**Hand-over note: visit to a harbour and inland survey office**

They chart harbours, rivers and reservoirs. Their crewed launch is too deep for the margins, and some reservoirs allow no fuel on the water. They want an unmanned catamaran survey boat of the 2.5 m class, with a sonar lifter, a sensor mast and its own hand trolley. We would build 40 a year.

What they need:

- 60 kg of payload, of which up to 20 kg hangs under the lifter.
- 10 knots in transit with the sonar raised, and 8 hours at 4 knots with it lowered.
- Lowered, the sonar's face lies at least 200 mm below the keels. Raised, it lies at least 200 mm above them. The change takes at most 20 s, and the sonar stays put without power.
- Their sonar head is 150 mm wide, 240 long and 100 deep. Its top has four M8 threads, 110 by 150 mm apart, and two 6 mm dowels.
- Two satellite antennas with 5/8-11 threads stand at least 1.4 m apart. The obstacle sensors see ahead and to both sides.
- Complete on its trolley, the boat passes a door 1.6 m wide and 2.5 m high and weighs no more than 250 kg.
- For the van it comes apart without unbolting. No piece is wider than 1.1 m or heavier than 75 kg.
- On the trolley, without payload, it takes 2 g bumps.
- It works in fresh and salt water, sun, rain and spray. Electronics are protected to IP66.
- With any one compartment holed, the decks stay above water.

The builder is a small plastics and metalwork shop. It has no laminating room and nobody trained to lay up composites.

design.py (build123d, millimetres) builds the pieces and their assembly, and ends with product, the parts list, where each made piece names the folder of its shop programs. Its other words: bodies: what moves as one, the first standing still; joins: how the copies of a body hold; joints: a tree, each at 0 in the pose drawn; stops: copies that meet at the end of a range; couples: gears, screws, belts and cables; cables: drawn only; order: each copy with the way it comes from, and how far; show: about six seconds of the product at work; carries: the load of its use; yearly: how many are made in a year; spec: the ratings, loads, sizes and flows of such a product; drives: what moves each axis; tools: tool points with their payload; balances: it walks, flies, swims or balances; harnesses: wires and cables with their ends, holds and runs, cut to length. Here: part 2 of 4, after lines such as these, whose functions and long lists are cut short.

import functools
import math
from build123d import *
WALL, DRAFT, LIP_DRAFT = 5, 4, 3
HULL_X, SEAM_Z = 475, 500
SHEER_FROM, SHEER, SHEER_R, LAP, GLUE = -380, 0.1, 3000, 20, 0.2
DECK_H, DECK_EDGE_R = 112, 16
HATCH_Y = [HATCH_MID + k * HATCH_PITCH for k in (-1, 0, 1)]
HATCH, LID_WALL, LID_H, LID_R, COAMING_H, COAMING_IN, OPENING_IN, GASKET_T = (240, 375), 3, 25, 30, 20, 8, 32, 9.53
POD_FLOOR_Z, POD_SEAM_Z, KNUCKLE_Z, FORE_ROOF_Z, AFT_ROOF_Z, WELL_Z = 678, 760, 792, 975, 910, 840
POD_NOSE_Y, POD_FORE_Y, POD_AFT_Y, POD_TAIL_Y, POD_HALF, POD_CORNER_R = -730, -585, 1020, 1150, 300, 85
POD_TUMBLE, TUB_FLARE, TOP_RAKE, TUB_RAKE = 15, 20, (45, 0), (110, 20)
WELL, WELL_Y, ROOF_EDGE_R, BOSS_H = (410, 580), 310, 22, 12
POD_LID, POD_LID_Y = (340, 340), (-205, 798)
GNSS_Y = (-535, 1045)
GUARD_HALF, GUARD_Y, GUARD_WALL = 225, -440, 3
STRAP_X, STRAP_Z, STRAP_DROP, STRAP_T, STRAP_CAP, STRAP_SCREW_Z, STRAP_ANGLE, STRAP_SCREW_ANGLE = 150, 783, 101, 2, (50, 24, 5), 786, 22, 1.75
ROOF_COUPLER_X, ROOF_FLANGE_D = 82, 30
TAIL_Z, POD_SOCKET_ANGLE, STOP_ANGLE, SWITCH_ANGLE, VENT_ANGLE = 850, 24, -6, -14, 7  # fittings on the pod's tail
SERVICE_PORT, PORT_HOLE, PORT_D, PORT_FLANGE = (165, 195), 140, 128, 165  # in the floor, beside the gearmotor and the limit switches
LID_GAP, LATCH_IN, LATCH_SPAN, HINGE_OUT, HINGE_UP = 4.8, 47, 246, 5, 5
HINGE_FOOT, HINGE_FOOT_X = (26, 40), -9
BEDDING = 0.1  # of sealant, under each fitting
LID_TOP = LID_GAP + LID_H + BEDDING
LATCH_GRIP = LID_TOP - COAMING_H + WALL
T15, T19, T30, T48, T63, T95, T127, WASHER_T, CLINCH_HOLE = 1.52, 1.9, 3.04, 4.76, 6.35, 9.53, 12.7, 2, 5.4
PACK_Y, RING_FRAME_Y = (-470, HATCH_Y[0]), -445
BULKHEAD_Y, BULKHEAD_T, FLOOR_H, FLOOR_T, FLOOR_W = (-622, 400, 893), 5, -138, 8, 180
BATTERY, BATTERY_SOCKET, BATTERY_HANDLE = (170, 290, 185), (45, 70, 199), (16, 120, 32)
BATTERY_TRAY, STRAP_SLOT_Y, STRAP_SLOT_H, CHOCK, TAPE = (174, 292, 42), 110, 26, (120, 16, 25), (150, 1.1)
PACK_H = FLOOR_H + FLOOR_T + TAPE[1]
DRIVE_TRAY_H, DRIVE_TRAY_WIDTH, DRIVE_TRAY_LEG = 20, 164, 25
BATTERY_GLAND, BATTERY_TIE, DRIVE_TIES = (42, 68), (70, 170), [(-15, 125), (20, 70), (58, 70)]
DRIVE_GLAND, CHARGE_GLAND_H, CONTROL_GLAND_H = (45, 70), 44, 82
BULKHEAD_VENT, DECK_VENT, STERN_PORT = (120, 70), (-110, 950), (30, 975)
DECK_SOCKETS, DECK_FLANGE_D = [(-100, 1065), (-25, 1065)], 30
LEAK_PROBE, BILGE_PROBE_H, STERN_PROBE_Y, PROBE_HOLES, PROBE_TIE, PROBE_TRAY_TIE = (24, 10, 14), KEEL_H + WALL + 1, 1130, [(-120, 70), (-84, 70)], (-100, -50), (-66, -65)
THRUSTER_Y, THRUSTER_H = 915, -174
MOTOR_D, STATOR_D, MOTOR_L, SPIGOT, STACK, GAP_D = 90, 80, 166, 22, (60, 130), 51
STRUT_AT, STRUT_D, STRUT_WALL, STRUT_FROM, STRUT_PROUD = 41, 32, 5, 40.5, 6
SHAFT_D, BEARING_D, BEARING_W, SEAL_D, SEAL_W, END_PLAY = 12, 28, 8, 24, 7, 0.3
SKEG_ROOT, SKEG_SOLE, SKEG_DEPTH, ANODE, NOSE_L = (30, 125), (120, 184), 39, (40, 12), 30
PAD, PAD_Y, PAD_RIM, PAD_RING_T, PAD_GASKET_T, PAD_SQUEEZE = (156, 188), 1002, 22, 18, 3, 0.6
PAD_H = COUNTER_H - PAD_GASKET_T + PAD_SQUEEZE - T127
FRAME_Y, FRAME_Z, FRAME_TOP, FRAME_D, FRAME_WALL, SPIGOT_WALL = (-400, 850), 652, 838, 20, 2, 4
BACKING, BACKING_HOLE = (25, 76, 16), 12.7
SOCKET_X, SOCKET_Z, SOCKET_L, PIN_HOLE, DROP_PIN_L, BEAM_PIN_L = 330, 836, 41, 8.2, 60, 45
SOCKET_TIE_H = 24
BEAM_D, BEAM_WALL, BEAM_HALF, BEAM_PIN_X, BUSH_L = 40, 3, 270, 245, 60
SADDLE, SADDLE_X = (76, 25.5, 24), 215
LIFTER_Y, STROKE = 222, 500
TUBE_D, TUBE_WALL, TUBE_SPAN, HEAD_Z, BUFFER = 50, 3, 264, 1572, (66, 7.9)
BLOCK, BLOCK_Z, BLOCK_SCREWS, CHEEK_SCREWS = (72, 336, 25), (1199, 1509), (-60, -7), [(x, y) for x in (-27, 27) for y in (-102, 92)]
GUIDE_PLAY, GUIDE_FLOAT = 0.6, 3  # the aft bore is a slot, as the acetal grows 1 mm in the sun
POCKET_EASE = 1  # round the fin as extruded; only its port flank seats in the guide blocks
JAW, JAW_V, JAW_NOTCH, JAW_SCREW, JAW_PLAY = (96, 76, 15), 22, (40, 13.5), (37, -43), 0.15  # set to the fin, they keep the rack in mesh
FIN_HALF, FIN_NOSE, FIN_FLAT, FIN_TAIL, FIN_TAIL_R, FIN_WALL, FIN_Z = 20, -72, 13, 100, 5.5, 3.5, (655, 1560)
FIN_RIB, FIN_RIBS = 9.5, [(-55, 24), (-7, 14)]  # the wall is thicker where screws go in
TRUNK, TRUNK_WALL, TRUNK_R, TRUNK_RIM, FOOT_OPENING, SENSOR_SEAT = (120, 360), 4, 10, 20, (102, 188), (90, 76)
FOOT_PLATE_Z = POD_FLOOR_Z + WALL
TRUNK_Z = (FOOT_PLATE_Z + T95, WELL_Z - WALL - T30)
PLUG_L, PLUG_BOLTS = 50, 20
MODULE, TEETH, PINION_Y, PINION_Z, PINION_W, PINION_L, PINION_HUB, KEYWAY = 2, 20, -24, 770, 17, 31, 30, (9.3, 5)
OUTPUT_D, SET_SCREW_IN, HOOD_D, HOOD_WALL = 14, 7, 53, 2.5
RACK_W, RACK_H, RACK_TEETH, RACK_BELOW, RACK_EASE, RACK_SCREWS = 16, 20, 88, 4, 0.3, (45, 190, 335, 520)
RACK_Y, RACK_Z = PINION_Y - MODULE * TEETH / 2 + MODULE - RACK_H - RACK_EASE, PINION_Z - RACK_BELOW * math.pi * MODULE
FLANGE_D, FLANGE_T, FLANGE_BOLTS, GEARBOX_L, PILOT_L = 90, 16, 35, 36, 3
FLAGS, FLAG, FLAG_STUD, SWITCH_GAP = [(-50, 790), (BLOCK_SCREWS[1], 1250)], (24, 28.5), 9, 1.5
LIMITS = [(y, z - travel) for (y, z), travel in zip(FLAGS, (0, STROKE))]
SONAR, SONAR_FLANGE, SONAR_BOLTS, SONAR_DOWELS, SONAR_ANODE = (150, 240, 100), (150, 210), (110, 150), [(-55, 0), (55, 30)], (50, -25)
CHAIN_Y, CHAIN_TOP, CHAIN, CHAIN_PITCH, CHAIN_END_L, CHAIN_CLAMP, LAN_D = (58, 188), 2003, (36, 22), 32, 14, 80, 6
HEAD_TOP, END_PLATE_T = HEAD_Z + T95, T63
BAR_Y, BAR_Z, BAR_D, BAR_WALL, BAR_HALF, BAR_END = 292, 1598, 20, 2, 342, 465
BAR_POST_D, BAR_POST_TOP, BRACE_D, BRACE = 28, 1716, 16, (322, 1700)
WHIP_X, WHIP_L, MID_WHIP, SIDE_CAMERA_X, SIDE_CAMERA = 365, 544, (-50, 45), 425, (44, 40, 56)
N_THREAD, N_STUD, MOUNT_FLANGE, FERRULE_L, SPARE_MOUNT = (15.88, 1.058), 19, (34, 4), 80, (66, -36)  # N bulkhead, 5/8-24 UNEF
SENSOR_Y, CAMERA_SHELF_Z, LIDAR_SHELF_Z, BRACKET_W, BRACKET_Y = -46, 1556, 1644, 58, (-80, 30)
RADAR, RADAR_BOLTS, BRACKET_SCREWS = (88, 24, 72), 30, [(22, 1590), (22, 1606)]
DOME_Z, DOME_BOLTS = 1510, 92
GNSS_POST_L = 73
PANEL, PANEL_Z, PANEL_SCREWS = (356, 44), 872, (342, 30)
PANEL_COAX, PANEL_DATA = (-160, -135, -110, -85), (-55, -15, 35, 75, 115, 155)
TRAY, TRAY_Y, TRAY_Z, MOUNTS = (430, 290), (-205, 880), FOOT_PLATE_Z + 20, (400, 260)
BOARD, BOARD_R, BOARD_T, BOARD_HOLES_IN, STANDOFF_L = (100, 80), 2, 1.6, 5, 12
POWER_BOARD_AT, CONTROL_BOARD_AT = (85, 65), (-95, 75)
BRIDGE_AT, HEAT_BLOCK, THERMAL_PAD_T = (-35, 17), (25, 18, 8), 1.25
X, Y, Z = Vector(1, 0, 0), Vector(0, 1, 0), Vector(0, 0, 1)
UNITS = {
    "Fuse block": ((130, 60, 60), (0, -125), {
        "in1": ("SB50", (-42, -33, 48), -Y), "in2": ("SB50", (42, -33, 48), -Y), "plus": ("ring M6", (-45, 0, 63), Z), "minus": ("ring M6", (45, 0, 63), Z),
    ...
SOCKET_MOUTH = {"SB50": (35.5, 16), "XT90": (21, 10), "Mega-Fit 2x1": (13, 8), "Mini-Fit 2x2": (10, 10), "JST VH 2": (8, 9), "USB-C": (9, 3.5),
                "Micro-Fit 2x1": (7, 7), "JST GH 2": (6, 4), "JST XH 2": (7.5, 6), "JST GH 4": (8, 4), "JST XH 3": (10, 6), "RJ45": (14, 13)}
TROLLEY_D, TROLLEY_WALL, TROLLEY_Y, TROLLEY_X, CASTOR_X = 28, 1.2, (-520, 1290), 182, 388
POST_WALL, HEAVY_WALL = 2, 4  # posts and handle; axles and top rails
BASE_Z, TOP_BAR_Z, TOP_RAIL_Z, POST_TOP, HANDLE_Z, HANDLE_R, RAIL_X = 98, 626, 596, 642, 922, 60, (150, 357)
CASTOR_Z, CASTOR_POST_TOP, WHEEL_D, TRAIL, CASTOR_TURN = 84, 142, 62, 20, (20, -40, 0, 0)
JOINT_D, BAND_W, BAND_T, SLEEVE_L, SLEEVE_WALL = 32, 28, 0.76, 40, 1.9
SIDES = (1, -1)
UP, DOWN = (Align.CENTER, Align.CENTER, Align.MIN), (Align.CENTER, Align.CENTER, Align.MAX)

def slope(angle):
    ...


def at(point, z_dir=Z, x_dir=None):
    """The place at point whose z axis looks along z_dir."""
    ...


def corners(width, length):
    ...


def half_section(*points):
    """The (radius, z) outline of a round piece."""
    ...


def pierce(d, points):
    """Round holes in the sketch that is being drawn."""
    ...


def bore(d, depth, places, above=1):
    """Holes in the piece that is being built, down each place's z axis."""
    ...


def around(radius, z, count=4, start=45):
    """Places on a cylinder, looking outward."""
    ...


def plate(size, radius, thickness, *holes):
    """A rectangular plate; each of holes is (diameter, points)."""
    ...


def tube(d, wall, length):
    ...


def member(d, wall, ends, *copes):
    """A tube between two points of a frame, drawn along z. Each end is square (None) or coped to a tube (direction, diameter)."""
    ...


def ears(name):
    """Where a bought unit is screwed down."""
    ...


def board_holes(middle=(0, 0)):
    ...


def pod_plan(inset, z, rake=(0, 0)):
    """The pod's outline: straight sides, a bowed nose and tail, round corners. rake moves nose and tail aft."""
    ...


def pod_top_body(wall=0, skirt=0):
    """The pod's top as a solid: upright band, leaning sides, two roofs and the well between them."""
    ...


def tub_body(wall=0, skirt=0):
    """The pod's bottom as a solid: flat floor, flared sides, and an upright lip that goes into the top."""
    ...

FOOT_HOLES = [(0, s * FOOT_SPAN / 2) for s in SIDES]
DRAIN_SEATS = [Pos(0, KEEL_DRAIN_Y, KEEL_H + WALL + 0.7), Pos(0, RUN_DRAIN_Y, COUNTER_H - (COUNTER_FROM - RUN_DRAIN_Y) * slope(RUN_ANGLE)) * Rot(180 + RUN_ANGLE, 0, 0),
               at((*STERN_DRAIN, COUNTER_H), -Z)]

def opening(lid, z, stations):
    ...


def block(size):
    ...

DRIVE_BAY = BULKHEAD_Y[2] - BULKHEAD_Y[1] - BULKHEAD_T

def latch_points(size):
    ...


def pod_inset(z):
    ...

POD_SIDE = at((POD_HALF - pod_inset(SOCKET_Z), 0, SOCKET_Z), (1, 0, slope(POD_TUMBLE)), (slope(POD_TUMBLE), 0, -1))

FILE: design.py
def make_socket_tie():
    """Welded between the backing plates of a pair of sockets: the hulls hang on each other, not on the pod's sides"""
    ends = [(POD_SIDE * Pos(s * SOCKET_TIE_H / 2, 0, -WALL - BACKING[2])).position for s in SIDES]
    with BuildPart() as tie:
        with BuildSketch():
            Polygon(*[(s * p.X, p.Z) for s in SIDES for p in ends[::s]], align=None)
        extrude(amount=T63)
    return tie.part


def make_socket_tube():
    with BuildPart() as piece:
        Cylinder(FRAME_D / 2, SOCKET_L, align=UP)
        Hole(PIN_HOLE / 2)
    return piece.part


def make_crossbeam():
    with BuildPart() as beam:
        add(tube(BEAM_D, BEAM_WALL, 2 * BEAM_HALF))
        for s in SIDES:
            bore(PIN_HOLE, BEAM_D + 1, around(BEAM_D / 2, BEAM_HALF + s * BEAM_PIN_X, 1, 0))
    return beam.part


def make_beam_bush():
    out, hole = BEAM_D / 2 - BEAM_WALL - 0.15, FRAME_D / 2 + 0.2
    with BuildPart() as bush:
        revolve(half_section((hole, -BUSH_L), (out - 1, -BUSH_L), (out, 1 - BUSH_L), (out, 0), (BEAM_D / 2, 0), (BEAM_D / 2, 3), (BEAM_D / 2 - 1, 4), (hole + 3, 4), (hole, -1)), Axis.Z)
        bore(PIN_HOLE, BEAM_D, around(out, BEAM_PIN_X - BEAM_HALF, 1, 0))
    return bush.part


def make_saddle():
    """Half a clamp; the beam's axis is z."""
    width, height, thick = SADDLE
    with BuildPart() as saddle:
        with BuildSketch():
            with Locations((0, 0.5)):
                Rectangle(width, height, align=(Align.CENTER, Align.MIN))
            pierce(BEAM_D, [(0, 0)])
        extrude(amount=thick)
        bore(9, height + 1, [at((y, height + 0.5, thick / 2), Y) for _, y in FOOT_HOLES])
    return saddle.part


# ---------------------------------------------------------------- pod
def on_arc(chord_y, crown_y, angle, z, inset, lean):
    """A place on the pod's bowed nose or tail, angle to port of the centreline, looking outward."""
    bow = crown_y - chord_y
    radius = (POD_HALF ** 2 + bow ** 2) / (2 * abs(bow))
    out = Vector(math.sin(math.radians(angle)), math.copysign(math.cos(math.radians(angle)), bow), 0)
    return at(Vector(0, crown_y - math.copysign(radius, bow), z) + out * (radius - inset), out + Z * slope(lean), Z.cross(out))


def on_nose(angle, z):
    return on_arc(POD_FORE_Y, POD_NOSE_Y, angle, z, (z - POD_SEAM_Z) * slope(DRAFT), DRAFT)


def on_tail(angle):
    return on_arc(POD_AFT_Y, POD_TAIL_Y, angle, TAIL_Z, pod_inset(TAIL_Z), POD_TUMBLE)


ROOFS = (FORE_ROOF_Z, AFT_ROOF_Z)
FRAMES = [Pos(0, y, 0) * Rot(0, 0, 90 - 90 * s) for s in SIDES for y in FRAME_Y]
STRAP_CAPS = [on_nose(s * STRAP_ANGLE, STRAP_Z) for s in SIDES]
STRAP_HOLES = [on_nose(s * STRAP_ANGLE + t * STRAP_SCREW_ANGLE, STRAP_SCREW_Z) for s in SIDES for t in SIDES]
POD_SOCKETS = [on_tail(s * POD_SOCKET_ANGLE) for s in SIDES]
WELL_WALL = at((0, WELL_Y + WELL[1] / 2 + (PANEL_Z - WELL_Z) * slope(DRAFT), PANEL_Z), (0, -1, slope(DRAFT)), X)
ROOF_COUPLERS = [Pos(ROOF_COUPLER_X, y, z) for y, z in zip(GNSS_Y, ROOFS)]
PANEL_HOLES = [WELL_WALL * Pos(point) for point in corners(*PANEL_SCREWS)]
SERVICE_PORTS = [(s * SERVICE_PORT[0], SERVICE_PORT[1]) for s in SIDES]
BOSSES = [Pos(0, y, z + BOSS_H) for y, z in zip(GNSS_Y, ROOFS)]
SADDLES = [(s * SADDLE_X, y) for y in FRAME_Y for s in SIDES]
TRUNK_HOLE = tuple(size - 2 * TRUNK_WALL for size in TRUNK)


def trunk_hole(z):
    with BuildSketch(Plane.XY.offset(z)) as hole:
        with Locations((0, LIFTER_Y)):
            RectangleRounded(*TRUNK_HOLE, TRUNK_R)
    return hole.sketch


def make_pod_top():
    with BuildPart() as top:
        add(pod_top_body())
        add(pod_top_body(WALL, 20), mode=Mode.SUBTRACT)
        for y, z in zip(POD_LID_Y, ROOFS):
            extrude(opening(POD_LID, z, [y]), -8, mode=Mode.SUBTRACT)
        extrude(trunk_hole(WELL_Z + 1), -8, mode=Mode.SUBTRACT)
        bore(9, 6, [frame * POD_SIDE * Pos(hole) for frame in FRAMES for hole in FOOT_HOLES] + BOSSES)
        bore(20.5, 6, POD_SOCKETS + [WELL_WALL * Pos(x, 0, 0) for x in PANEL_COAX + PANEL_DATA])
        bore(16.5, 6, [on_tail(STOP_ANGLE), on_tail(SWITCH_ANGLE)])
        bore(12.5, 6, ROOF_COUPLERS + [on_tail(VENT_ANGLE)])
        bore(4.5, 6, STRAP_HOLES + PANEL_HOLES)
    return top.part


def tub_scarf(z):
    """The outline of the lip's bond face, z over the seam; it lies parallel to the inside of the top's band"""
    return pod_plan(WALL + GLUE + z * slope(DRAFT), POD_SEAM_Z + z)


def port_holes(z):
    with BuildSketch(Plane.XY.offset(z)) as holes:
        with Locations(SERVICE_PORTS):
            Circle(PORT_HOLE / 2)
    return holes.sketch


def make_pod_tub():
    with BuildPart() as tub:
        add(tub_body())
        extrude(tub_scarf(-100), 150, dir=(0, 0, 1), taper=DRAFT, mode=Mode.INTERSECT)
        add(tub_body(WALL, 20), mode=Mode.SUBTRACT)
        extrude(trunk_hole(POD_FLOOR_Z - 1), 8, mode=Mode.SUBTRACT)
        extrude(port_holes(POD_FLOOR_Z - 1), 8, mode=Mode.SUBTRACT)
        bore(9, 6, [at((x, y + dy, POD_FLOOR_Z), -Z) for x, y in SADDLES for _, dy in FOOT_HOLES])
    return tub.part


def make_nose_guard():
    with BuildPart() as guard:
        add(tub_body(-GUARD_WALL - 0.1))
        with Locations((0, GUARD_Y, POD_SEAM_Z - 3)):
            Box(2 * GUARD_HALF, 400, 120, align=(Align.CENTER, Align.MAX, Align.MAX), mode=Mode.INTERSECT)
        add(tub_body(-0.1), mode=Mode.SUBTRACT)
    return guard.part


def make_connector_panel():
    return plate(PANEL, 6, T63, (12, [(x, 0) for x in PANEL_COAX]), (16, [(x, 0) for x in PANEL_DATA]), (4.5, corners(*PANEL_SCREWS)))


def make_antenna_post():
    """The stud is the survey standard 5/8-11 UNC."""
    with BuildPart() as post:
        revolve(half_section((0, 0), (10.5, 0), (11, 0.5), (11, GNSS_POST_L), (6.3, GNSS_POST_L), (6.3, GNSS_POST_L + 4), (7.94, GNSS_POST_L + 4),
                             (7.94, GNSS_POST_L + 16.5), (6.4, GNSS_POST_L + 18), (0, GNSS_POST_L + 18)), Axis.Z)
        bore(8, 18, [at((0, 0, 0), -Z)])
    return post.part


FORE_UNITS, AFT_UNITS, DRIVE_UNITS = ("Computer", "RTK receiver"), ("Network switch", "Radio", "Converter"), ("Fuse block", "Contactor")


def tray(units, middle):
    return plate(TRAY, 8, T30, (4.5, corners(*MOUNTS)), (CLINCH_HOLE, [p for name in units for p in ears(name)]), (4.2, board_holes(middle)))


def make_fore_tray():
    return tray(FORE_UNITS, CONTROL_BOARD_AT)


def make_aft_tray():
    return tray(AFT_UNITS, POWER_BOARD_AT)


def make_heat_block():
    return block(HEAT_BLOCK)  # leads the lifter bridge's heat into the tray


def make_control_board():
    return plate(BOARD, BOARD_R, BOARD_T, (3.2, board_holes()))


def make_power_board():
    return plate(BOARD, BOARD_R, BOARD_T, (3.2, board_holes()))


# ---------------------------------------------------------------- lifter, y from its middle
TUBES = [(0, -TUBE_SPAN / 2), (0, TUBE_SPAN / 2)]
PLUG_HOLES = [(x, y + middle) for _, middle in TUBES for x, y in corners(PLUG_BOLTS, PLUG_BOLTS)]
CHAIN_FOOT = [(s * 9, 19) for s in SIDES]
JAW_HOLES = [(s * JAW_SCREW[0], JAW_SCREW[1]) for s in SIDES]
JAW_SEATS = [Pos(0, FIN_NOSE - FIN_HALF * math.sqrt(2) - JAW_PLAY),
             Pos(0, FIN_TAIL - FIN_TAIL_R * (math.hypot(FIN_TAIL - FIN_FLAT, FIN_HALF) / FIN_HALF - math.sqrt(2)) + JAW_PLAY) * Rot(0, 0, 180)]


def make_trunk():
    with BuildPart() as trunk:
        with BuildSketch():
            RectangleRounded(*TRUNK, TRUNK_R + TRUNK_WALL)
            RectangleRounded(*TRUNK_HOLE, TRUNK_R, mode=Mode.SUBTRACT)
        extrude(amount=TRUNK_Z[1] - TRUNK_Z[0])
        bore(22, 6, [at((-TRUNK[0] / 2, PINION_Y, PINION_Z - TRUNK_Z[0]), -X)])
        bore(12, 6, [at((TRUNK[0] / 2, y, z - TRUNK_Z[0]), X) for y, z in LIMITS])
    return trunk.part


def make_foot_plate():
    """Its tongue carries the motion sensor, which so is rigid with the lifter."""
    with BuildPart() as foot:
        with BuildSketch():
            RectangleRounded(*(size + 2 * TRUNK_RIM for size in TRUNK), 20)
            with Locations(UNITS["Motion sensor"][1]):
                RectangleRounded(*SENSOR_SEAT, 6)
            with Locations((0, -4)):
                RectangleRounded(*FOOT_OPENING, 10, mode=Mode.SUBTRACT)
            pierce(9, PLUG_HOLES)
            pierce(6, [seat * Pos(hole) for seat in JAW_SEATS for hole in JAW_HOLES])
            pierce(4, ears("Motion sensor"))
        extrude(amount=T95)
    return foot.part


def make_trunk_collar():
    with BuildPart() as collar:
        with BuildSketch():
            RectangleRounded(*(size + 2 * TRUNK_RIM for size in TRUNK), 20)
            RectangleRounded(*TRUNK_HOLE, TRUNK_R, mode=Mode.SUBTRACT)
        extrude(amount=T30)
    return collar.part


GEARMOTOR_BOLTS = [Rot(0, 0, 120 * k) * Pos(FLANGE_BOLTS, 0, 0) for k in range(3)]


def make_motor_flange():
    """The seal goes on the shaft before the key does, and the gearmotor's pilot presses it home."""
    floor = FLANGE_T - PILOT_L - SEAL_W
    with BuildPart() as flange:
        revolve(half_section((10, 0), (FLANGE_D / 2, 0), (FLANGE_D / 2, FLANGE_T - 1), (FLANGE_D / 2 - 1, FLANGE_T), (SEAL_D / 2 + 0.5, FLANGE_T), (SEAL_D / 2, FLANGE_T - 0.5),
                             (SEAL_D / 2, floor), (10, floor)), Axis.Z)
        bore(6, FLANGE_T - 3, [Pos(0, 0, FLANGE_T) * bolt for bolt in GEARMOTOR_BOLTS])  # blind, as the far side is wet
    return flange.part


def make_guide_tube():
    return tube(TUBE_D, TUBE_WALL, HEAD_Z - TRUNK_Z[0])


def make_tube_plug():
    with BuildPart() as plug:
        Cylinder(TUBE_D / 2 - TUBE_WALL - 0.1, PLUG_L, align=UP)
        chamfer(plug.edges().group_by(Axis.Z)[-1], 1)
        bore(8, 22, [at((x, y, 0), -Z) for x, y in corners(PLUG_BOLTS, PLUG_BOLTS)])
    return plug.part


def make_bottom_buffer():
    return tube(*BUFFER, BLOCK_Z[0] - T19 - STROKE - TRUNK_Z[0])


def make_top_buffer():
    return tube(*BUFFER, HEAD_Z - BLOCK_Z[1] - BLOCK[2] - T19)


def foil(grow=0, longer=0):
    """The fin's section: round nose, flat flanks, tapered tail."""
    flat = FIN_FLAT + longer
    with BuildSketch() as section:
        with BuildLine():
            ThreePointArc((-FIN_HALF, FIN_NOSE), (0, FIN_NOSE - FIN_HALF), (FIN_HALF, FIN_NOSE))
            Polyline((FIN_HALF, FIN_NOSE), (FIN_HALF, flat), (0, FIN_TAIL + longer), (-FIN_HALF, flat), (-FIN_HALF, FIN_NOSE))
        make_face()
        fillet(section.vertices().group_by(Axis.Y)[-1], FIN_TAIL_R)
        fillet(section.vertices().filter_by_position(Axis.Y, flat - 1, flat + 1), 60)
        if grow:
            offset(amount=grow)
    return section.sketch


def fin_bore():
    with BuildSketch() as section:
        add(foil(-FIN_WALL))
        for y, width in FIN_RIBS:
            with Locations([(s * FIN_HALF, y) for s in SIDES]):
                RectangleRounded(2 * FIN_RIB, width, 2, mode=Mode.SUBTRACT)
    return section.sketch


RACK_HOLES = [at((-FIN_HALF, RACK_Y + 7, RACK_Z + z), -X) for z in RACK_SCREWS]
BLOCK_HOLES = [at((FIN_HALF, y, z + BLOCK[2] / 2), X) for z in BLOCK_Z for y in BLOCK_SCREWS]
FLAG_HOLES = [at((FIN_HALF, y, z), X) for y, z in FLAGS]


def make_fin():
    with BuildPart() as fin:
        with BuildSketch(Plane.XY.offset(FIN_Z[0])):
            add(foil())
            add(fin_bore(), mode=Mode.SUBTRACT)
        extrude(amount=FIN_Z[1] - FIN_Z[0])
        bore(5, FIN_RIB + 1, RACK_HOLES)
        bore(6, FIN_RIB + 1, BLOCK_HOLES + FLAG_HOLES)
    return fin.part


def make_fin_cap():
    with BuildPart() as cap:
        with BuildSketch():
            add(foil(-1))
            pierce(18, [(0, CHAIN_Y[1] - LIFTER_Y)])
            pierce(4, [(x, CHAIN_Y[1] - LIFTER_Y + y) for x, y in CHAIN_FOOT])
        extrude(amount=T63)
    return cap.part


def make_sonar_flange():
    return plate(SONAR_FLANGE, 20, T95, (9, corners(*SONAR_BOLTS)), (6.3, SONAR_DOWELS), (6, [SONAR_ANODE]), (26, [(0, CHAIN_Y[1] - LIFTER_Y)]))


def guide_outline(play):
    """A guide round both tubes and the fin, open to starboard for rack and pinion."""
    with BuildSketch() as outline:
        SlotOverall(BLOCK[1], BLOCK[0], rotation=90)
        hole = TUBE_D + GUIDE_PLAY + 2 * play
        pierce(hole, TUBES[:1])
        with Locations(TUBES[1]):
            SlotCenterToCenter(GUIDE_FLOAT, hole, rotation=90, mode=Mode.SUBTRACT)
        with Locations((-POCKET_EASE, 0)):
            add(foil(POCKET_EASE + play, 4 * POCKET_EASE), mode=Mode.SUBTRACT)
        with Locations((-FIN_HALF - 10, RACK_Y + 32)):
            Rectangle(30, 74, mode=Mode.SUBTRACT)
        pierce(4.5, CHEEK_SCREWS)
    return outline.sketch


def make_guide_block():
    with BuildPart() as guide:
        extrude(guide_outline(0), BLOCK[2])
        bore(6.6, 18, [at((BLOCK[0] / 2, y, BLOCK[2] / 2), X) for y in BLOCK_SCREWS])
    return guide.part


def make_guide_cheek():
    with BuildPart() as cheek:
        extrude(guide_outline(1), T19)
    return cheek.part


def make_fin_guide():
    """A V-jaw under the foot plate, drawn about the point of its V. Its holes are wide, to set it to the lowered fin."""
    with BuildPart() as jaw:
        with BuildSketch() as outline:
            with Locations((0, JAW_V)):
                Rectangle(*JAW[:2], align=DOWN[1:])
            Polygon((0, 0), (JAW_V, JAW_V), (-JAW_V, JAW_V), align=None, mode=Mode.SUBTRACT)
            with Locations((0, -JAW_NOTCH[1])):
                Rectangle(JAW_NOTCH[0], JAW[1], align=DOWN[1:], mode=Mode.SUBTRACT)  # round the guide tube's screws
            fillet(outline.vertices(), 4)
            pierce(9, JAW_HOLES)
        extrude(amount=JAW[2])
    return jaw.part


def make_limit_flag():
    """A solid target on an M6 stud; the cross hole takes a tommy bar."""
    r, length = FLAG[0] / 2, FLAG[1]
    with BuildPart() as flag:
        revolve(half_section((0, -FLAG_STUD), (2.4, -FLAG_STUD), (3, 0.6 - FLAG_STUD), (3, -2), (2.3, -2), (2.3, 0), (r, 0), (r, length - 0.5), (r - 0.5, length), (0, length)), Axis.Z)
        bore(5, FLAG[0] + 1, around(r, length / 2, 1, 0))
    return flag.part


def make_rack():
    """Along z, teeth toward +y, with a gap at each whole pitch."""
    pitch, depth = math.pi * MODULE, 2.25 * MODULE
    root = pitch / 4 - 1.25 * MODULE * slope(20) + 0.03
    with BuildPart() as rack:
        with BuildSketch(Plane.YZ):
            Rectangle(RACK_H, RACK_TEETH * pitch, align=Align.MIN)
            with Locations([(RACK_H, k * pitch) for k in range(RACK_TEETH + 1)]):
                Polygon((-depth, -root), (0, -root - depth * slope(20)), (0, root + depth * slope(20)), (-depth, root), align=None, mode=Mode.SUBTRACT)
            pierce(5.5, [(7, z) for z in RACK_SCREWS])
        extrude(amount=RACK_W)
    return rack.part


def pinion_blank():
    tip, hub, hole = MODULE * (TEETH / 2 + 1), PINION_HUB / 2, OUTPUT_D / 2
    with BuildPart() as blank:
        revolve(half_section((hole, 0), (tip, 0), (tip, PINION_W), (hub, PINION_W), (hub, PINION_L - 0.5), (hub - 0.5, PINION_L), (hole + 0.5, PINION_L), (hole, PINION_L - 0.5)), Axis.Z)
    return blank.part


def make_pinion():
    pitch_r = MODULE * TEETH / 2
    base, root = pitch_r * math.cos(math.radians(20)), pitch_r - 1.25 * MODULE
    roll = lambda r: math.sqrt(max((r / base) ** 2 - 1, 0)) - math.acos(min(base / r, 1))
    flank = [Vector(r, 0).rotate(Axis.Z, math.degrees(math.pi / 2 / TEETH + 0.06 / pitch_r + roll(r) - roll(pitch_r))) for r in (root, base, base + 0.4, pitch_r, pitch_r + 1, pitch_r + MODULE + 0.3)]
    with BuildSketch() as gap:
        with BuildLine():
            Polyline((root, 0), *flank[:2])
            Spline(flank[1:])
            Line(flank[-1], (flank[-1].X + 1, 0))
            mirror(about=Plane.XZ)
        make_face()
    with BuildPart() as pinion:
        add(pinion_blank())
        with BuildSketch():
            with PolarLocations(0, TEETH, 180 / TEETH):
                add(gap.sketch)
        extrude(amount=PINION_W, mode=Mode.SUBTRACT)
        Box(*KEYWAY, PINION_L, align=(Align.MIN, Align.CENTER, Align.MIN), mode=Mode.SUBTRACT)  # keyway to DIN 6885
        bore(5, 9, around(PINION_HUB / 2, PINION_L - SET_SCREW_IN, 1, 0))
    return pinion.part


def make_pinion_guard():
    """A hood on the trunk's wall, open only to the rack; it also keeps the pinion when the gearmotor is drawn out"""
    length, to_rack = TRUNK_HOLE[0] / 2 - FIN_HALF - 1, PINION_Y - RACK_Y - RACK_H
    with BuildPart() as guard:
        add(tube(HOOD_D, HOOD_WALL, length - 1))
        add(tube(HOOD_D, (HOOD_D - OUTPUT_D) / 2 - 4, HOOD_WALL))
        with Locations((0, 2 - to_rack, length - PINION_W - 5)):
            Box(HOOD_D, HOOD_D, length, align=(Align.CENTER, Align.MAX, Align.MIN), mode=Mode.SUBTRACT)
        bore(7, 4, around(HOOD_D / 2, length - PINION_L + SET_SCREW_IN, 2, 0))  # the key's way to the set screw, and a drain
    return guard.part


# ---------------------------------------------------------------- mast head, in the boat's x and y
BAR_ARM = (0, 0, BAR_Z), (BAR_HALF, 0, BAR_Z)
BAR_BRACE = (BRACE[0], 0, BAR_Z), (0, 0, BRACE[1])
END_PLATE_Z = BAR_Z - BAR_D / 2 - END_PLATE_T
CAMERA_HOLES = [(SIDE_CAMERA_X + s * 12, 0) for s in SIDES]
DOME_HOLES = [(s * DOME_BOLTS / 2, SENSOR_Y) for s in SIDES]


def make_head_plate():
    with BuildPart() as head:
        with BuildSketch() as outline:
            Polygon(*[(s * x, y) for s in SIDES for x, y in [(BRACKET_W / 2, 5), (BRACKET_W / 2, 48), (BLOCK[0] / 2, 62), (BLOCK[0] / 2, 380), (44, 400), (44, 440)][::s]], align=None)
            fillet(outline.vertices(), 6)
            with Locations((0, CHAIN_Y[1] + 8)):
                RectangleRounded(CHAIN[0] + 10, CHAIN[1] + 32, 5, mode=Mode.SUBTRACT)
            pierce(9, [(x, LIFTER_Y + y) for x, y in PLUG_HOLES])
            pierce(4, [(x, CHAIN_Y[0] - y) for x, y in CHAIN_FOOT])
            pierce(9, [(0, BAR_Y)])  # drains the post
        extrude(amount=T95)
    return head.part


def make_bar_post():
    return tube(BAR_POST_D, BAR_WALL, BAR_POST_TOP - HEAD_TOP - 3)


def make_bar_arm():
    return member(BAR_D, BAR_WALL, BAR_ARM, (Z, BAR_POST_D), None)


def make_bar_brace():
    return member(BRACE_D, BAR_WALL, BAR_BRACE, (X, BAR_D), (Z, BAR_POST_D))


def make_bar_end_plate():
    with BuildPart() as end:
        with BuildSketch():
            with Locations((BAR_END, 0)):
                RectangleRounded(160, 50, 8, align=(Align.MAX, Align.CENTER))
            pierce(16.3, [(WHIP_X, 0)])  # for an N bulkhead
            pierce(4.5, CAMERA_HOLES)
        extrude(amount=END_PLATE_T)
    return end.part


def make_aerial_lug():
    """Under the port arm, for the spare aerial mount."""
    with BuildPart() as lug:
        with BuildSketch():
            with Locations((SPARE_MOUNT[0], BAR_D / 2)):
                RectangleRounded(40, 66, 8, align=DOWN[1:])
            pierce(16.3, [SPARE_MOUNT])
        extrude(amount=END_PLATE_T)
    return lug.part


BRACKET_H = LIDAR_SHELF_Z - CAMERA_SHELF_Z - T30
RADAR_Z = LIDAR_SHELF_Z - BRACKET_H / 2
CHEEK_Y = (sum(BRACKET_Y) + T30) / 2


def make_radar_plate():
    return plate((BRACKET_W + 2 * T30, BRACKET_H), 1, T30, (4.5, [(s * RADAR_BOLTS / 2, 0) for s in SIDES]))


def make_bracket_cheek():
    return plate((BRACKET_Y[1] - BRACKET_Y[0] - T30, BRACKET_H), 1, T30, (4, [(y - CHEEK_Y, z - RADAR_Z) for y, z in BRACKET_SCREWS]))


def shelf(radius):
    with BuildSketch() as outline:
        with Locations((0, SENSOR_Y)):
            Circle(radius)
        with Locations((0, BRACKET_Y[1])):
            RectangleRounded(BRACKET_W + 20, 80, 4, align=(Align.CENTER, Align.MAX))
    return outline.sketch


def make_camera_shelf():
    with BuildPart() as piece:
        with BuildSketch():
            add(shelf(60))
            pierce(4.5, DOME_HOLES)
            pierce(16, [(0, SENSOR_Y)])  # the driver's way to the lidar screw
        extrude(amount=T30)
    return piece.part


def make_lidar_shelf():
    with BuildPart() as piece:
        with BuildSketch():
            add(shelf(53))
            with Locations((MID_WHIP[0] + 5, MID_WHIP[1] - 14)):
                SlotOverall(64, 34, rotation=-70)
            pierce(6.8, [(0, SENSOR_Y)])  # for the lidar's 1/4-20 UNC mount
            pierce(4.3, [(s * 44.5, SENSOR_Y) for s in SIDES])
            pierce(16.3, [MID_WHIP])
        extrude(amount=T30)
    return piece.part


# ---------------------------------------------------------------- trolley
TROLLEY_AXLE = (-CASTOR_X, 0, BASE_Z), (CASTOR_X, 0, BASE_Z)
TROLLEY_POST = (0, 0, BASE_Z), (0, 0, POST_TOP)
TROLLEY_BAR = (-TROLLEY_X, 0, TOP_BAR_Z), (TROLLEY_X, 0, TOP_BAR_Z)
TROLLEY_RAIL = (0, TROLLEY_Y[0], 0), (0, TROLLEY_Y[1], 0)
HANDLE_FROM = BASE_Z + TROLLEY_D / 5


def make_trolley_axle():
    return member(TROLLEY_D, HEAVY_WALL, TROLLEY_AXLE, (Z, TROLLEY_D), (Z, TROLLEY_D))


def make_trolley_post():
    return member(TROLLEY_D, POST_WALL, TROLLEY_POST, (X, TROLLEY_D), None)


def make_trolley_bar():
    return member(TROLLEY_D, TROLLEY_WALL, TROLLEY_BAR, (Z, TROLLEY_D), (Z, TROLLEY_D))


def make_trolley_rail():
    return member(TROLLEY_D, TROLLEY_WALL, TROLLEY_RAIL, (X, TROLLEY_D), (X, TROLLEY_D))


def make_top_rail():
    return member(TROLLEY_D, HEAVY_WALL, TROLLEY_RAIL, (X, TROLLEY_D), (X, TROLLEY_D))


def make_joint_sleeve():
    return tube(JOINT_D, SLEEVE_WALL, SLEEVE_L)


def make_castor_post():
    return tube(TROLLEY_D, POST_WALL, CASTOR_POST_TOP - CASTOR_Z - T127)


def make_castor_plate():
    return tube(TROLLEY_D, TROLLEY_D / 2 - 6, T127)  # tapped M12 for the castor's stem


def handle_path():
    with BuildLine() as path:
        FilletPolyline((-TROLLEY_X, 0, HANDLE_FROM), (-TROLLEY_X, 0, HANDLE_Z), (TROLLEY_X, 0, HANDLE_Z), (TROLLEY_X, 0, HANDLE_FROM), radius=HANDLE_R)
    return path.wire()

def make_trolley_handle():
    with BuildPart() as handle:
        with BuildSketch(Plane((-TROLLEY_X, 0, HANDLE_FROM))):
            Circle(TROLLEY_D / 2)
            Circle(TROLLEY_D / 2 - POST_WALL, mode=Mode.SUBTRACT)
        sweep(path=handle_path())
        bore(TROLLEY_D + 0.04, 2 * CASTOR_X, [at(TROLLEY_AXLE[1], X)])
    return handle.part


def make_trolley_cradle():
    """The crossbeam lies in its notch; drawn about the beam's axis"""
    with BuildPart() as cradle:
        with BuildSketch():
            RectangleRounded(70, FRAME_Z - TOP_RAIL_Z - TROLLEY_D / 2, 2, align=(Align.CENTER, Align.MAX))
            pierce(BEAM_D + 0.4, [(0, 0.2)])
        extrude(amount=T63)
    return cradle.part


# ---------------------------------------------------------------- bought parts
def turned(*points):
    with BuildPart() as piece:
        revolve(half_section(*points), Axis.Z)
    return piece.part


def stepped(start, *steps, hole=0):
    """A round part from z = start, as (diameter, to z) steps."""
    points = [(hole / 2, start)]
    for d, z in steps:
        points += [(d / 2, points[-1][1]), (d / 2, z)]
    return turned(*points, (hole / 2, points[-1][1]))


@functools.cache
def screw(standard, d, length):
    head, high, key = {"ISO4762": {3: (5.5, 3, 2.5), 4: (7, 4, 3), 5: (8.5, 5, 4), 6: (10, 6, 5), 6.35: (9.5, 6.35, 4.8), 8: (13, 8, 6)}, "ISO7380": {4: (7.6, 2.2, 2.5), 8: (14, 4.4, 5)}}[standard][d]
    crown = [(head / 2, high)] if standard == "ISO4762" else [(head / 2, high * 0.15), (head * 0.45, high * 0.4), (head * 0.22, high)]
    with BuildPart() as piece:
        revolve(half_section((0, -length), (d / 2 - 0.4, -length), (d / 2, 0.4 - length), (d / 2, 0), (head / 2, 0), *crown, (0, high)), Axis.Z)
        with BuildSketch(Plane.XY.offset(high)):
            RegularPolygon(key / 2, 6, major_radius=False)
        extrude(amount=-high * 0.55, mode=Mode.SUBTRACT)
    return piece.part


def nut(d, flats, high, collar=0):
    with BuildPart() as piece:
        with BuildSketch():
            RegularPolygon(flats / 2, 6, major_radius=False)
        extrude(amount=high)
        if collar:
            Cylinder(flats / 2 - 0.5, high + collar, align=UP)
        Hole(d / 2)
    return piece.part


def gland(d, flats, cable, thread=15):
    """The insert is drawn as one bore, closed on its cables"""
    with BuildPart() as piece:
        revolve(half_section((0, -thread), (d / 2, -thread), (d / 2, 2), (flats / 2 - 0.5, 2), (flats / 2 - 0.5, 16), (cable / 2 + 2, 22), (0, 22)), Axis.Z)
        with BuildSketch():
            RegularPolygon(flats / 2, 6, major_radius=False)
        extrude(amount=5)
        Hole(cable / 2)
    return piece.part


def unit(name):
    """A cased electronic unit with two ears, cooling ribs, and its sockets and studs."""
    (width, length, height), _, sockets = UNITS[name]
    with BuildPart() as case:
        add(plate((width + 24, 20), 3, 3, (4.5, [(s * (width / 2 + 6), 0) for s in SIDES])))
        add(plate((width, length), 4, height))
        if name in ("Computer", "Converter"):
            with Locations((-20, -14, height)), GridLocations(8, 1, 7, 1):
                Box(4, length / 2 + 10, 12, mode=Mode.SUBTRACT)
        if name == "Fuse block":
            with Locations((0, 0, height)):  # the isolator's knob
                Cylinder(22, 8, align=UP)
                Box(10, 40, 22, align=UP)
        for kind, point, way in sockets.values():
            with Locations(at(point, way, Y if way.X else X)):
                if kind in SOCKET_MOUTH:
                    Box(*(size + 2 for size in SOCKET_MOUTH[kind]), 4, align=DOWN)
                    Box(*SOCKET_MOUTH[kind], 3, align=DOWN, mode=Mode.SUBTRACT)
                else:
                    add(stepped(-4, (6.3, 0)) if kind == "SMA" else stepped(-4, (13, 0), (6, 1.5), (10, 6), (6, 8)))
    return case.part


def battery():
    with BuildPart() as pack:
        Box(*BATTERY, align=UP)
        fillet(pack.edges(), 6)
        with Locations((BATTERY_SOCKET[0], BATTERY_SOCKET[1] - 18, BATTERY[2])):
            Box(44, 36, 26, align=UP)
        with Locations(at(BATTERY_SOCKET, Y, X)):
            Box(*SOCKET_MOUTH["SB50"], 3, align=DOWN, mode=Mode.SUBTRACT)
        with Locations((0, 0, BATTERY[2])):
            Box(*BATTERY_HANDLE, align=UP)
            Box(BATTERY_HANDLE[0], 96, 24, align=UP, mode=Mode.SUBTRACT)
    return pack.part


def battery_strap():
    """Over the pack, aft of its handle, with an eye through each of the tray's slots."""
    wall, half, top = BATTERY_TRAY[0] / 2 + T19, BATTERY[0] / 2, T19 + BATTERY[2]
    inner = [(half, STRAP_SLOT_H + 1), (half, top - 3), (half - 3, top)]
    outer = [(half - 2.5, top + 1.5), (half + 1.5, top - 2.5), (half + 1.5, BATTERY_TRAY[2] + 14), (wall + 1.5, BATTERY_TRAY[2]), (wall + 1.5, STRAP_SLOT_H + 1)]
    eye = [(half + 1.5, STRAP_SLOT_H + 2.5), (wall, STRAP_SLOT_H + 2.5), (wall, BATTERY_TRAY[2]), (half + 1.5, BATTERY_TRAY[2] + 8)]
    with BuildPart() as strap:
        extrude(half_section(*inner, *[(-x, z) for x, z in inner[::-1] + outer[::-1]], *outer), 12.5, both=True)
        for s in SIDES:
            extrude(half_section(*[(s * x, z) for x, z in eye]), 13, both=True, mode=Mode.SUBTRACT)
        with Locations((0, 0, top + 1)):
            Box(36, 30, 6, align=UP)
    return strap.part


def tie_down_strap():
    """Round a crossbeam and the trolley's bar under it, drawn about the beam's axis"""
    drop = FRAME_Z - TOP_RAIL_Z
    lean = math.asin((BEAM_D - TROLLEY_D) / 2 / drop)
    with BuildPart() as strap:
        for thick, mode in ((1.5, Mode.ADD), (0, Mode.SUBTRACT)):
            with BuildSketch(Plane.YZ):
                with BuildLine():
                    arcs = [ThreePointArc((r * math.cos(lean), z - r * math.sin(lean)), (0, z + s * r), (-r * math.cos(lean), z - r * math.sin(lean)))
                            for r, z, s in ((BEAM_D / 2 + thick, 0, 1), (TROLLEY_D / 2 + thick, -drop, -1))]
                    for side in (0, 1):
                        Line(arcs[0] @ side, arcs[1] @ side)
                make_face()
            extrude(amount=12.5, both=True, mode=mode)
        with Locations((0, BEAM_D / 2 + 1, -drop / 2)):
            Box(30, 6, 36)
    return strap.part


def joint_band():
    """Round a tube along z, open toward the branch on +x."""
    with BuildPart() as band:
        Cylinder(TROLLEY_D / 2 + BAND_T, BAND_W)
        Hole(TROLLEY_D / 2)
        Box(JOINT_D, TROLLEY_D - 3, BAND_W, align=(Align.MIN, Align.CENTER, Align.CENTER), mode=Mode.SUBTRACT)
        bore(TROLLEY_D + 1, JOINT_D / 2 - 4, [at((JOINT_D / 2, 0, 0), X)])
    return band.part


def drain_plug():
    with BuildPart() as plug:
        add(stepped(-WALL, (16, 4), (24, 8)))
        with Locations((0, 0, 8)):
            Box(18, 2.5, 2.5, align=DOWN, mode=Mode.SUBTRACT)
    return plug.part


def service_ring():
    return stepped(-8, (PORT_HOLE - 0.4, 0), (PORT_FLANGE, 4), hole=PORT_D)


def service_cap():
    with BuildPart() as cap:
        add(stepped(-8, (PORT_D, 4), (PORT_D + 14, 8)))
        bore(30, 10, [Pos(s * 30, 0, 8) for s in SIDES])  # finger holds
    return cap.part


def anode():
    with BuildPart() as disc:
        add(stepped(0, ANODE, hole=6.5))
        fillet(disc.edges().group_by(Axis.Z)[-1].sort_by(SortBy.LENGTH)[-1], 9)
    return disc.part


def hinge_base():
    """Drawn about the pin, which lies along y; the raised heel is the stop."""
    with BuildPart() as base:
        with BuildSketch(Plane.XZ):
            Polygon((-22, -HINGE_UP), (4, -HINGE_UP), (4, 0), (-4, 0), (-6, 2 - HINGE_UP), (-18, 2 - HINGE_UP), (-19, 3), (-22, 3), align=None)
            Circle(4)
        extrude(amount=HINGE_FOOT[1] / 2, both=True)
        Box(14, 28.4, 14, mode=Mode.SUBTRACT)
        Cylinder(2, HINGE_FOOT[1], rotation=(90, 0, 0))
    return base.part


def hinge_strap():
    """Up the lid's side and over its top."""
    top = LID_TOP - HINGE_UP
    with BuildPart() as strap:
        with BuildSketch(Plane.XZ):
            Circle(4)
            Polygon((3, 0), (HINGE_OUT - 0.4, 0), (HINGE_OUT, top - 2), (HINGE_OUT + 2, top), (40, top), (40, top + 2), (7, top + 2), (3, top - 2), align=None)
            pierce(4.1, [(0, 0)])
        extrude(amount=14, both=True)
    return strap.part


def latch_spindle():
    with BuildPart() as spindle:
        add(stepped(-LATCH_GRIP, (9.9, 1), (14.8, 7)))
        with Locations((0, 0, -LATCH_GRIP)):
            Box(6, 6, 2.8, align=DOWN)
        with Locations((0, 0, 7)):
            Box(10, 2.5, 3, align=DOWN, mode=Mode.SUBTRACT)
        bore(4, 10, [at((0, 0, -LATCH_GRIP - 2.8), -Z)])
    return spindle.part


def latch_cam():
    """Ramped on both edges, so that it draws the lid down on its gasket."""
    with BuildPart() as cam:
        with BuildSketch():
            SlotCenterPoint((7, 0), (14, 0), 16)
            Rectangle(6.2, 6.2, mode=Mode.SUBTRACT)
        extrude(amount=T30)
        with BuildSketch(Plane.YZ.offset(7)):
            Polygon((3, T30), (8.5, 0.4), (8.5, T30), align=None)
            mirror(about=Plane.YZ)
        extrude(amount=16, mode=Mode.SUBTRACT)
    return cam.part


def stator():
    with BuildPart() as piece:
        add(stepped(STACK[0] - 12, (72, STACK[0]), (STATOR_D - 0.06, STACK[1]), (72, STACK[1] + 11), hole=GAP_D))
        with Locations((28, 0, STRUT_AT)):
            Box(4, 16, 16)  # the leads leave here
    return piece.part


def ring(radius, wire):
    with BuildPart() as piece:
        Torus(radius, wire / 2)
    return piece.part


RING_R, RING_AT = 11, 3.5  # the cross hole lies so far from the tip, to ISO 2341


def clevis_pin(length):
    with BuildPart() as pin:
        revolve(half_section((0, -length), (3, -length), (4, 1.5 - length), (4, 0), (7, 0), (7, 2), (6, 3), (0, 3)), Axis.Z)
        bore(3.2, 9, around(4, RING_AT - length, 1, 0))
    return pin.part


def nose_skin(thick):
    """The pod's upright band, grown by thick."""
    with BuildPart() as layer:
        extrude(pod_plan(-thick - 110 * slope(DRAFT), POD_SEAM_Z - 110), 160, dir=(0, 0, 1), taper=DRAFT)
    return layer.part


def carrying_strap():
    """Webbing that hangs in a bight between its two caps on the pod's nose."""
    with BuildPart() as strap:
        with BuildSketch(Plane.XZ.offset(600)):
            with BuildLine():
                FilletPolyline(*[(s * x, STRAP_Z - z) for s in SIDES for x, z in [(STRAP_X, 0), (STRAP_X - 40, 0), (52, STRAP_DROP)][::s]], radius=24)
                offset(amount=11)
            make_face()
        extrude(amount=200)
        add(nose_skin(STRAP_T), mode=Mode.INTERSECT)
        add(nose_skin(0), mode=Mode.SUBTRACT)
        bore(4.5, 2, STRAP_HOLES, above=9)
    return strap.part


def strap_cap():
    """Drawn about its seat on the pod's nose."""
    back = STRAP_CAPS[0].inverse()
    with BuildPart() as cap:
        with BuildSketch():
            RectangleRounded(*STRAP_CAP[:2], 7)
        extrude(amount=10)
        add(back * nose_skin(STRAP_T + STRAP_CAP[2]), mode=Mode.INTERSECT)
        add(back * nose_skin(STRAP_T), mode=Mode.SUBTRACT)
        bore(4.5, 2, [back * hole for hole in STRAP_HOLES[:2]], above=9)
    return cap.part


def gearmotor():
    """The output axis is z, the mounting face z = 0; x is up and the motor points forward."""
    with BuildPart() as motor:
        add(stepped(-PILOT_L, (SEAL_D - 0.05, 0), (84, GEARBOX_L)))
        with Locations(at((-30, 0, 26), -Y)):
            add(stepped(-10, (20, 42), (60, 150), (46, 172)))
        bore(OUTPUT_D + 0.1, 30, [at((0, 0, -PILOT_L), -Z)])
        bore(6.6, 40, [Pos(0, 0, GEARBOX_L) * bolt for bolt in GEARMOTOR_BOLTS])
    return motor.part


OUTPUT_L = TRUNK[0] / 2 + FLANGE_T - FIN_HALF - 1


def gearmotor_shaft():
    with BuildPart() as shaft:
        add(stepped(1 - OUTPUT_L, (OUTPUT_D - 0.02, 27)))
        with Locations((OUTPUT_D / 2 - 0.5, 0, 3 - OUTPUT_L)):
            Box(KEYWAY[1], KEYWAY[1] - 0.04, 25, align=UP)  # its key
    return shaft.part


def sonar_head():
    with BuildPart() as head:
        with BuildSketch():
            RectangleRounded(*SONAR[:2], 45)
        extrude(amount=-SONAR[2])
        fillet(head.edges().group_by(Axis.Z)[0], 25)
        bore(8, 16, [Pos(x, y, 0) for x, y in corners(*SONAR_BOLTS)])
        with Locations(SONAR_DOWELS):
            Cylinder(3, 8, align=UP)
        with Locations((0, CHAIN_Y[1] - LIFTER_Y)):
            Cylinder(8, 12, align=UP)
    return head.part


def energy_chain():
    (width, high), middle = CHAIN, sum(CHAIN_Y) / 2
    radius, ends = CHAIN_Y[1] - middle, (HEAD_TOP, FIN_Z[1] + T63 + CHAIN_END_L + 0.1)
    centre = CHAIN_TOP - radius - high / 2

    def band(inner, outer):
        with BuildSketch(Plane.YZ) as side:
            with BuildLine():
                for r in (radius + inner, radius + outer):
                    ThreePointArc((middle - r, centre), (middle, centre + r), (middle + r, centre))
                for s, z in zip((-1, 1), ends):
                    Polyline(*[(middle + s * (radius + r), h) for r, h in ((inner, centre), (inner, z), (outer, z), (outer, centre))])
            make_face()
        return side.sketch

    links = [at((0, y, centre - CHAIN_PITCH * k), Y * s, X) for s, y in zip((-1, 1), CHAIN_Y) for k in range(1, 10 + s)]
    links += [Pos(0, middle, centre) * Rot(a, 0, 0) * Pos(0, 0, radius) for a in range(-90, 91, 30)]
    with BuildPart() as chain:
        extrude(band(-high / 2, high / 2), width / 2, both=True)
        extrude(band(2.5 - high / 2, high / 2 - 2.5), width / 2 - 5, both=True, mode=Mode.SUBTRACT)
        with Locations(links):
            Box(width - 12, 16, 15, align=DOWN, mode=Mode.SUBTRACT)
        bore(7, 1, [link * at((s * width / 2, 0, 0), X * s) for link in links for s in SIDES])
        with Locations((width / 2, CHAIN_Y[0], HEAD_TOP + 6)):
            Box(12, high - 5, 68, align=UP, mode=Mode.SUBTRACT)  # the cable leaves the fixed end here, under its strain relief
        with Locations((0, CHAIN_Y[0], HEAD_TOP + CHAIN_CLAMP)):
            Box(width - 4, high - 2, 8)
            Cylinder(LAN_D / 2, 9, mode=Mode.SUBTRACT)
        with Locations((0, CHAIN_Y[0] - 18, HEAD_TOP)):
            add(plate((width - 4, 16), 1, 3, (4.5, [(x, -1) for x, _ in CHAIN_FOOT])))
    return chain.part


def chain_end():
    """The moving end's bracket, with the cable's strain relief."""
    with BuildPart() as end:
        Box(*CHAIN, CHAIN_END_L, align=UP)
        with Locations((0, 18)):
            add(plate((CHAIN[0] - 4, 16), 1, 3, (4.5, [(x, 1) for x, _ in CHAIN_FOOT])))
        bore(LAN_D, CHAIN_END_L + 1, [Pos(0, 0, CHAIN_END_L)])
    return end.part


def lidar():
    with BuildPart() as body:
        add(stepped(0, (103, 20), (94, 56), (103, 72)))
        fillet(body.edges().group_by(Axis.Z)[-1], 5)
        bore(6.35, 8, [at((0, 0, 0), -Z)])
        with Locations([(s * 44.5, 0) for s in SIDES]):
            Cylinder(2, 3, align=DOWN)
    return body.part


def radar():
    with BuildPart() as body:
        Box(*RADAR, align=(Align.CENTER, Align.MAX, Align.CENTER))
        fillet(body.edges(), 5)
        bore(4, 8, [at((s * RADAR_BOLTS / 2, 0, 0), Y) for s in SIDES])
    return body.part


def dome_base():
    """Drawn about the centre of the window's sphere, on the pan axis."""
    top = CAMERA_SHELF_Z - DOME_Z
    with BuildPart() as base:
        with BuildSketch(Plane.XZ):
            with BuildLine():
                RadiusArc((46, 0), (58, top), -90)
                Polyline((58, top), (0, top), (0, 38), (8, 38), (8, 28), (37, 28), (37, 0), (46, 0))
            make_face()
        revolve(axis=Axis.Z)
        bore(4, 8, [Pos(s * DOME_BOLTS / 2, 0, top) for s in SIDES])
        bore(6, 6, around(56, 18, 1, -30))  # the cover's screw
    return base.part


def dome_window():
    with BuildPart() as bubble:
        Sphere(40)
        Sphere(38, mode=Mode.SUBTRACT)
        split(bisect_by=Plane.XY, keep=Keep.BOTTOM)
    return bubble.part


def camera_yoke():
    with BuildPart() as yoke:
        add(stepped(23, (56, 27.9), (15.9, 37.9)))
        with Locations([(s * 22, 0, -14) for s in SIDES]):
            Box(4, 14, 38, align=UP)
        bore(6.1, 60, [at((30, 0, -8), X)])
    return yoke.part


def camera_head():
    with BuildPart() as head:
        Cylinder(20, 39.8, rotation=(0, 90, 0))
        Cylinder(3, 48, rotation=(0, 90, 0))
        Cylinder(11, 26, rotation=(90, 0, 0), align=UP)
        bore(16, 2, [at((0, -26, 0), -Y)])
    return head.part


def side_camera():
    with BuildPart() as camera:
        Box(*SIDE_CAMERA, align=UP)
        fillet(camera.edges().filter_by_position(Axis.Z, 1, 100), 6)
        with Locations((0, -SIDE_CAMERA[1] / 2, 28)):
            Box(18, 4, 24, mode=Mode.SUBTRACT)
        bore(4, 8, [at((s * 12, 0, 0), -Z) for s in SIDES])
        bore(4, 1, [at((-10, -SIDE_CAMERA[1] / 2, 46), -Y)])  # light sensor
    return camera.part


def gnss_antenna():
    with BuildPart() as antenna:
        with BuildSketch(Plane.XZ):
            with BuildLine():
                RadiusArc((75, 36), (0, 57), -145)
                Polyline((0, 57), (0, 20), (7.94, 20), (7.94, 0), (22, 0), (38, 20), (72, 28), (75, 31), (75, 36))
            make_face()
        revolve(axis=Axis.Z)
    return antenna.part


def tie_mount():
    with BuildPart() as mount:
        Box(20, 20, 2, align=UP)
        Box(10, 12, 6, align=UP)
        with Locations((0, 0, 2)):
            Box(12, 6, 2, align=UP, mode=Mode.SUBTRACT)
    return mount.part


def tube_cap(d, wall):
    """Its ribs are drawn as they lie pressed in the tube."""
    return stepped(-12, *[(d - 2 * wall + (0.08 if z % 4 else -2), z) for z in range(-10, 1, 2)], (d, 3))


def castor_stem():
    with BuildPart() as stem:
        add(stepped(76, (40, CASTOR_Z), (12, CASTOR_Z + 15)))
        bore(12, 6.1, [at((0, 0, 76), -Z)])
    return stem.part


def castor_fork():
    """Drawn about the swivel's axis, on the floor."""
    with BuildPart() as fork:
        with BuildSketch(Plane.YZ):
            Polygon((-20, 68), (-TRAIL - 9, 28), (-TRAIL - 3, 22), (-TRAIL + 7, 25), (20, 60), (20, 68), align=None)
        extrude(amount=18.5, both=True)
        Box(30.4, 100, 65.5, align=UP, mode=Mode.SUBTRACT)
        add(stepped(66, (48, 76), (11.9, 82)))
        with Locations((0, -TRAIL, WHEEL_D / 2)):
            Cylinder(5, 43, rotation=(0, 90, 0))
        with Locations((0, -TRAIL - 12, 66.5)):
            Box(20, 28, 2, align=UP)  # the brake's pedal
    return fork.part


def castor_wheel():
    with BuildPart() as wheel:
        Cylinder(WHEEL_D / 2, 30)
        fillet(wheel.edges().filter_by(GeomType.CIRCLE), 6)
        Hole(5.05)
    return wheel.part


# ---------------------------------------------------------------- where each copy stands; port comes first
def on(frames, *places):
    return [frame * place for frame in frames for place in places]


FLIP, UPRIGHT = Rot(180, 0, 0), Rot(90, 0, 0)
HULLS = [Pos(s * HULL_X, 0, SEAM_Z) for s in SIDES]
MOTORS = on(HULLS, at((0, THRUSTER_Y, THRUSTER_H), Y, Z))
PADS = on(HULLS, Pos(0, PAD_Y, PAD_H))
DRAINS = on(on(HULLS, *DRAIN_SEATS), Pos(0, 0, BEDDING))
STERN_PORTS = [hull * Pos(s * STERN_PORT[0], STERN_PORT[1], DECK_H) for hull, s in zip(HULLS, SIDES)]
PACKS = on(HULLS, *[Pos(0, y, PACK_H) for y in PACK_Y])
DRIVES = on(HULLS, Pos(0, BULKHEAD_Y[2] - DRIVE_BAY / 2, DRIVE_TRAY_H))
DECK_PLUGS = [hull * Pos(s * x, y, DECK_H) for hull, s in zip(HULLS, SIDES) for x, y in DECK_SOCKETS]
LIDS = [(hull * Pos(0, y, DECK_H) * Rot(0, 0, 90 - 90 * s), HATCH) for hull, s in zip(HULLS, SIDES) for y in HATCH_Y]
LIDS += [(Pos(0, y, z) * Rot(0, 0, turn), POD_LID) for y, z, turn in zip(POD_LID_Y, ROOFS, (-90, 0))]
HATCHES, POD_LIDS = [place for place, _ in LIDS[:6]], [place for place, _ in LIDS[6:]]
HINGES = [place * Pos(-size[0] / 2 - HINGE_OUT, y, HINGE_UP) for place, size in LIDS for _, y in latch_points(size)]
HINGE_SEATS = on(HINGES, Pos(HINGE_FOOT_X, 0, -HINGE_UP))
LATCHES = [place * Pos(x, y, LID_TOP) * Rot(0, 0, -math.copysign(90, y)) for place, size in LIDS for x, y in latch_points(size)]
TRAYS = [Pos(0, y, TRAY_Z + T30) for y in TRAY_Y]
BOARDS = [tray_top * Pos(*middle, STANDOFF_L - T30) for tray_top, middle in zip(TRAYS, (CONTROL_BOARD_AT, POWER_BOARD_AT))]
BOARD_POSTS = [board * Pos(hole) for board in BOARDS for hole in board_holes()]
TRAY_FEET = on(TRAYS, *[Pos(point) for point in corners(*MOUNTS)])
LIFTER = [Pos(0, LIFTER_Y, 0)]
GEAR = on(LIFTER, at((-TRUNK[0] / 2 - FLANGE_T, PINION_Y, PINION_Z), -X, Z))
GUIDES = on(LIFTER, *[Pos(0, 0, z) for z in BLOCK_Z])
BLOCK_SEATS = on(on(LIFTER, *BLOCK_HOLES), Pos(0, 0, BLOCK[0] / 2 - FIN_HALF))
POLES = on(LIFTER, *[Pos(point) for point in TUBES])
JAWS = on(on(LIFTER, Pos(0, 0, FOOT_PLATE_Z - JAW[2])), *JAW_SEATS)
JAW_WASHERS = on(JAWS, *[Pos(hole) * FLIP for hole in JAW_HOLES])
ANODES = on(MOTORS, Pos(0, 0, -NOSE_L) * FLIP) + on(LIFTER, Pos(*SONAR_ANODE, FIN_Z[0]))
ARMS = [Pos(0, BAR_Y, 0) * Rot(0, 0, 90 - 90 * s) for s in SIDES]
AERIALS = on(ARMS, Pos(WHIP_X, 0, END_PLATE_Z + END_PLATE_T)) + [Pos(*MID_WHIP, LIDAR_SHELF_Z + T30), ARMS[0] * Pos(*SPARE_MOUNT, END_PLATE_Z + END_PLATE_T)]
WHIPS = on(AERIALS, Pos(0, 0, MOUNT_FLANGE[1]))
DOME = [Pos(0, SENSOR_Y, DOME_Z)]
TROLLEY_ENDS = [Pos(0, y, 0) for y in TROLLEY_Y]
CASTORS = [place * Rot(0, 0, turn) for place, turn in zip(on(TROLLEY_ENDS, *[Pos(s * CASTOR_X, 0, 0) for s in SIDES]), CASTOR_TURN)]
POST_FEET = on(TROLLEY_ENDS, *[Pos(s * TROLLEY_X, 0, BASE_Z) for s in SIDES])
POWER_GLANDS = on(HULLS, *[at((s * BATTERY_GLAND[0], BULKHEAD_Y[1], BATTERY_GLAND[1]), -Y, X) for s in (-1, 1)])
CHARGING_GLANDS = on(HULLS, at((0, BULKHEAD_Y[2], CHARGE_GLAND_H), -Y, X))
PROBE_GLANDS = [hull * at((s * x, BULKHEAD_Y[k], z), -Y, X) for hull, s in zip(HULLS, SIDES) for k in (1, 2) for x, z in PROBE_HOLES[:k]]
PROBE_TIES = [place for hull, drive, s in zip(HULLS, DRIVES, SIDES) for place in (
    *[hull * at((s * PROBE_TIE[0], BULKHEAD_Y[1] + y, PROBE_TIE[1]), way, X) for y, way in ((0, -Y), (BULKHEAD_T, Y))], drive * Pos(s * PROBE_TRAY_TIE[0], PROBE_TRAY_TIE[1]))]
DRIVE_GLANDS = on(HULLS, *[at((s * DRIVE_GLAND[0], BULKHEAD_Y[2], DRIVE_GLAND[1]), -Y, X) for s in (-1, 1)])
CONTROL_GLANDS = on(HULLS, at((0, BULKHEAD_Y[2], CONTROL_GLAND_H), -Y, X))
# Each bay breathes into the next through a membrane, and the last through the deck.
HULL_VENTS = [hull * place for hull, s in zip(HULLS, SIDES)
              for place in [at((s * BULKHEAD_VENT[0], y, BULKHEAD_VENT[1]), -Y, X) for y in BULKHEAD_Y] + [Pos(s * DECK_VENT[0], DECK_VENT[1], DECK_H)]]
DRIVE_EARS = on(DRIVES, *[Pos(point) for name in DRIVE_UNITS for point in ears(name)])
UNIT_EARS = [top * Pos(point) for top, names in zip(TRAYS, (FORE_UNITS, AFT_UNITS)) for name in names for point in ears(name)]
WELL_TIES = [Pos(x, y, WELL_Z) for x, y in ((95, 190), (95, 400), (-85, 460), (124, 192), (124, 402))]
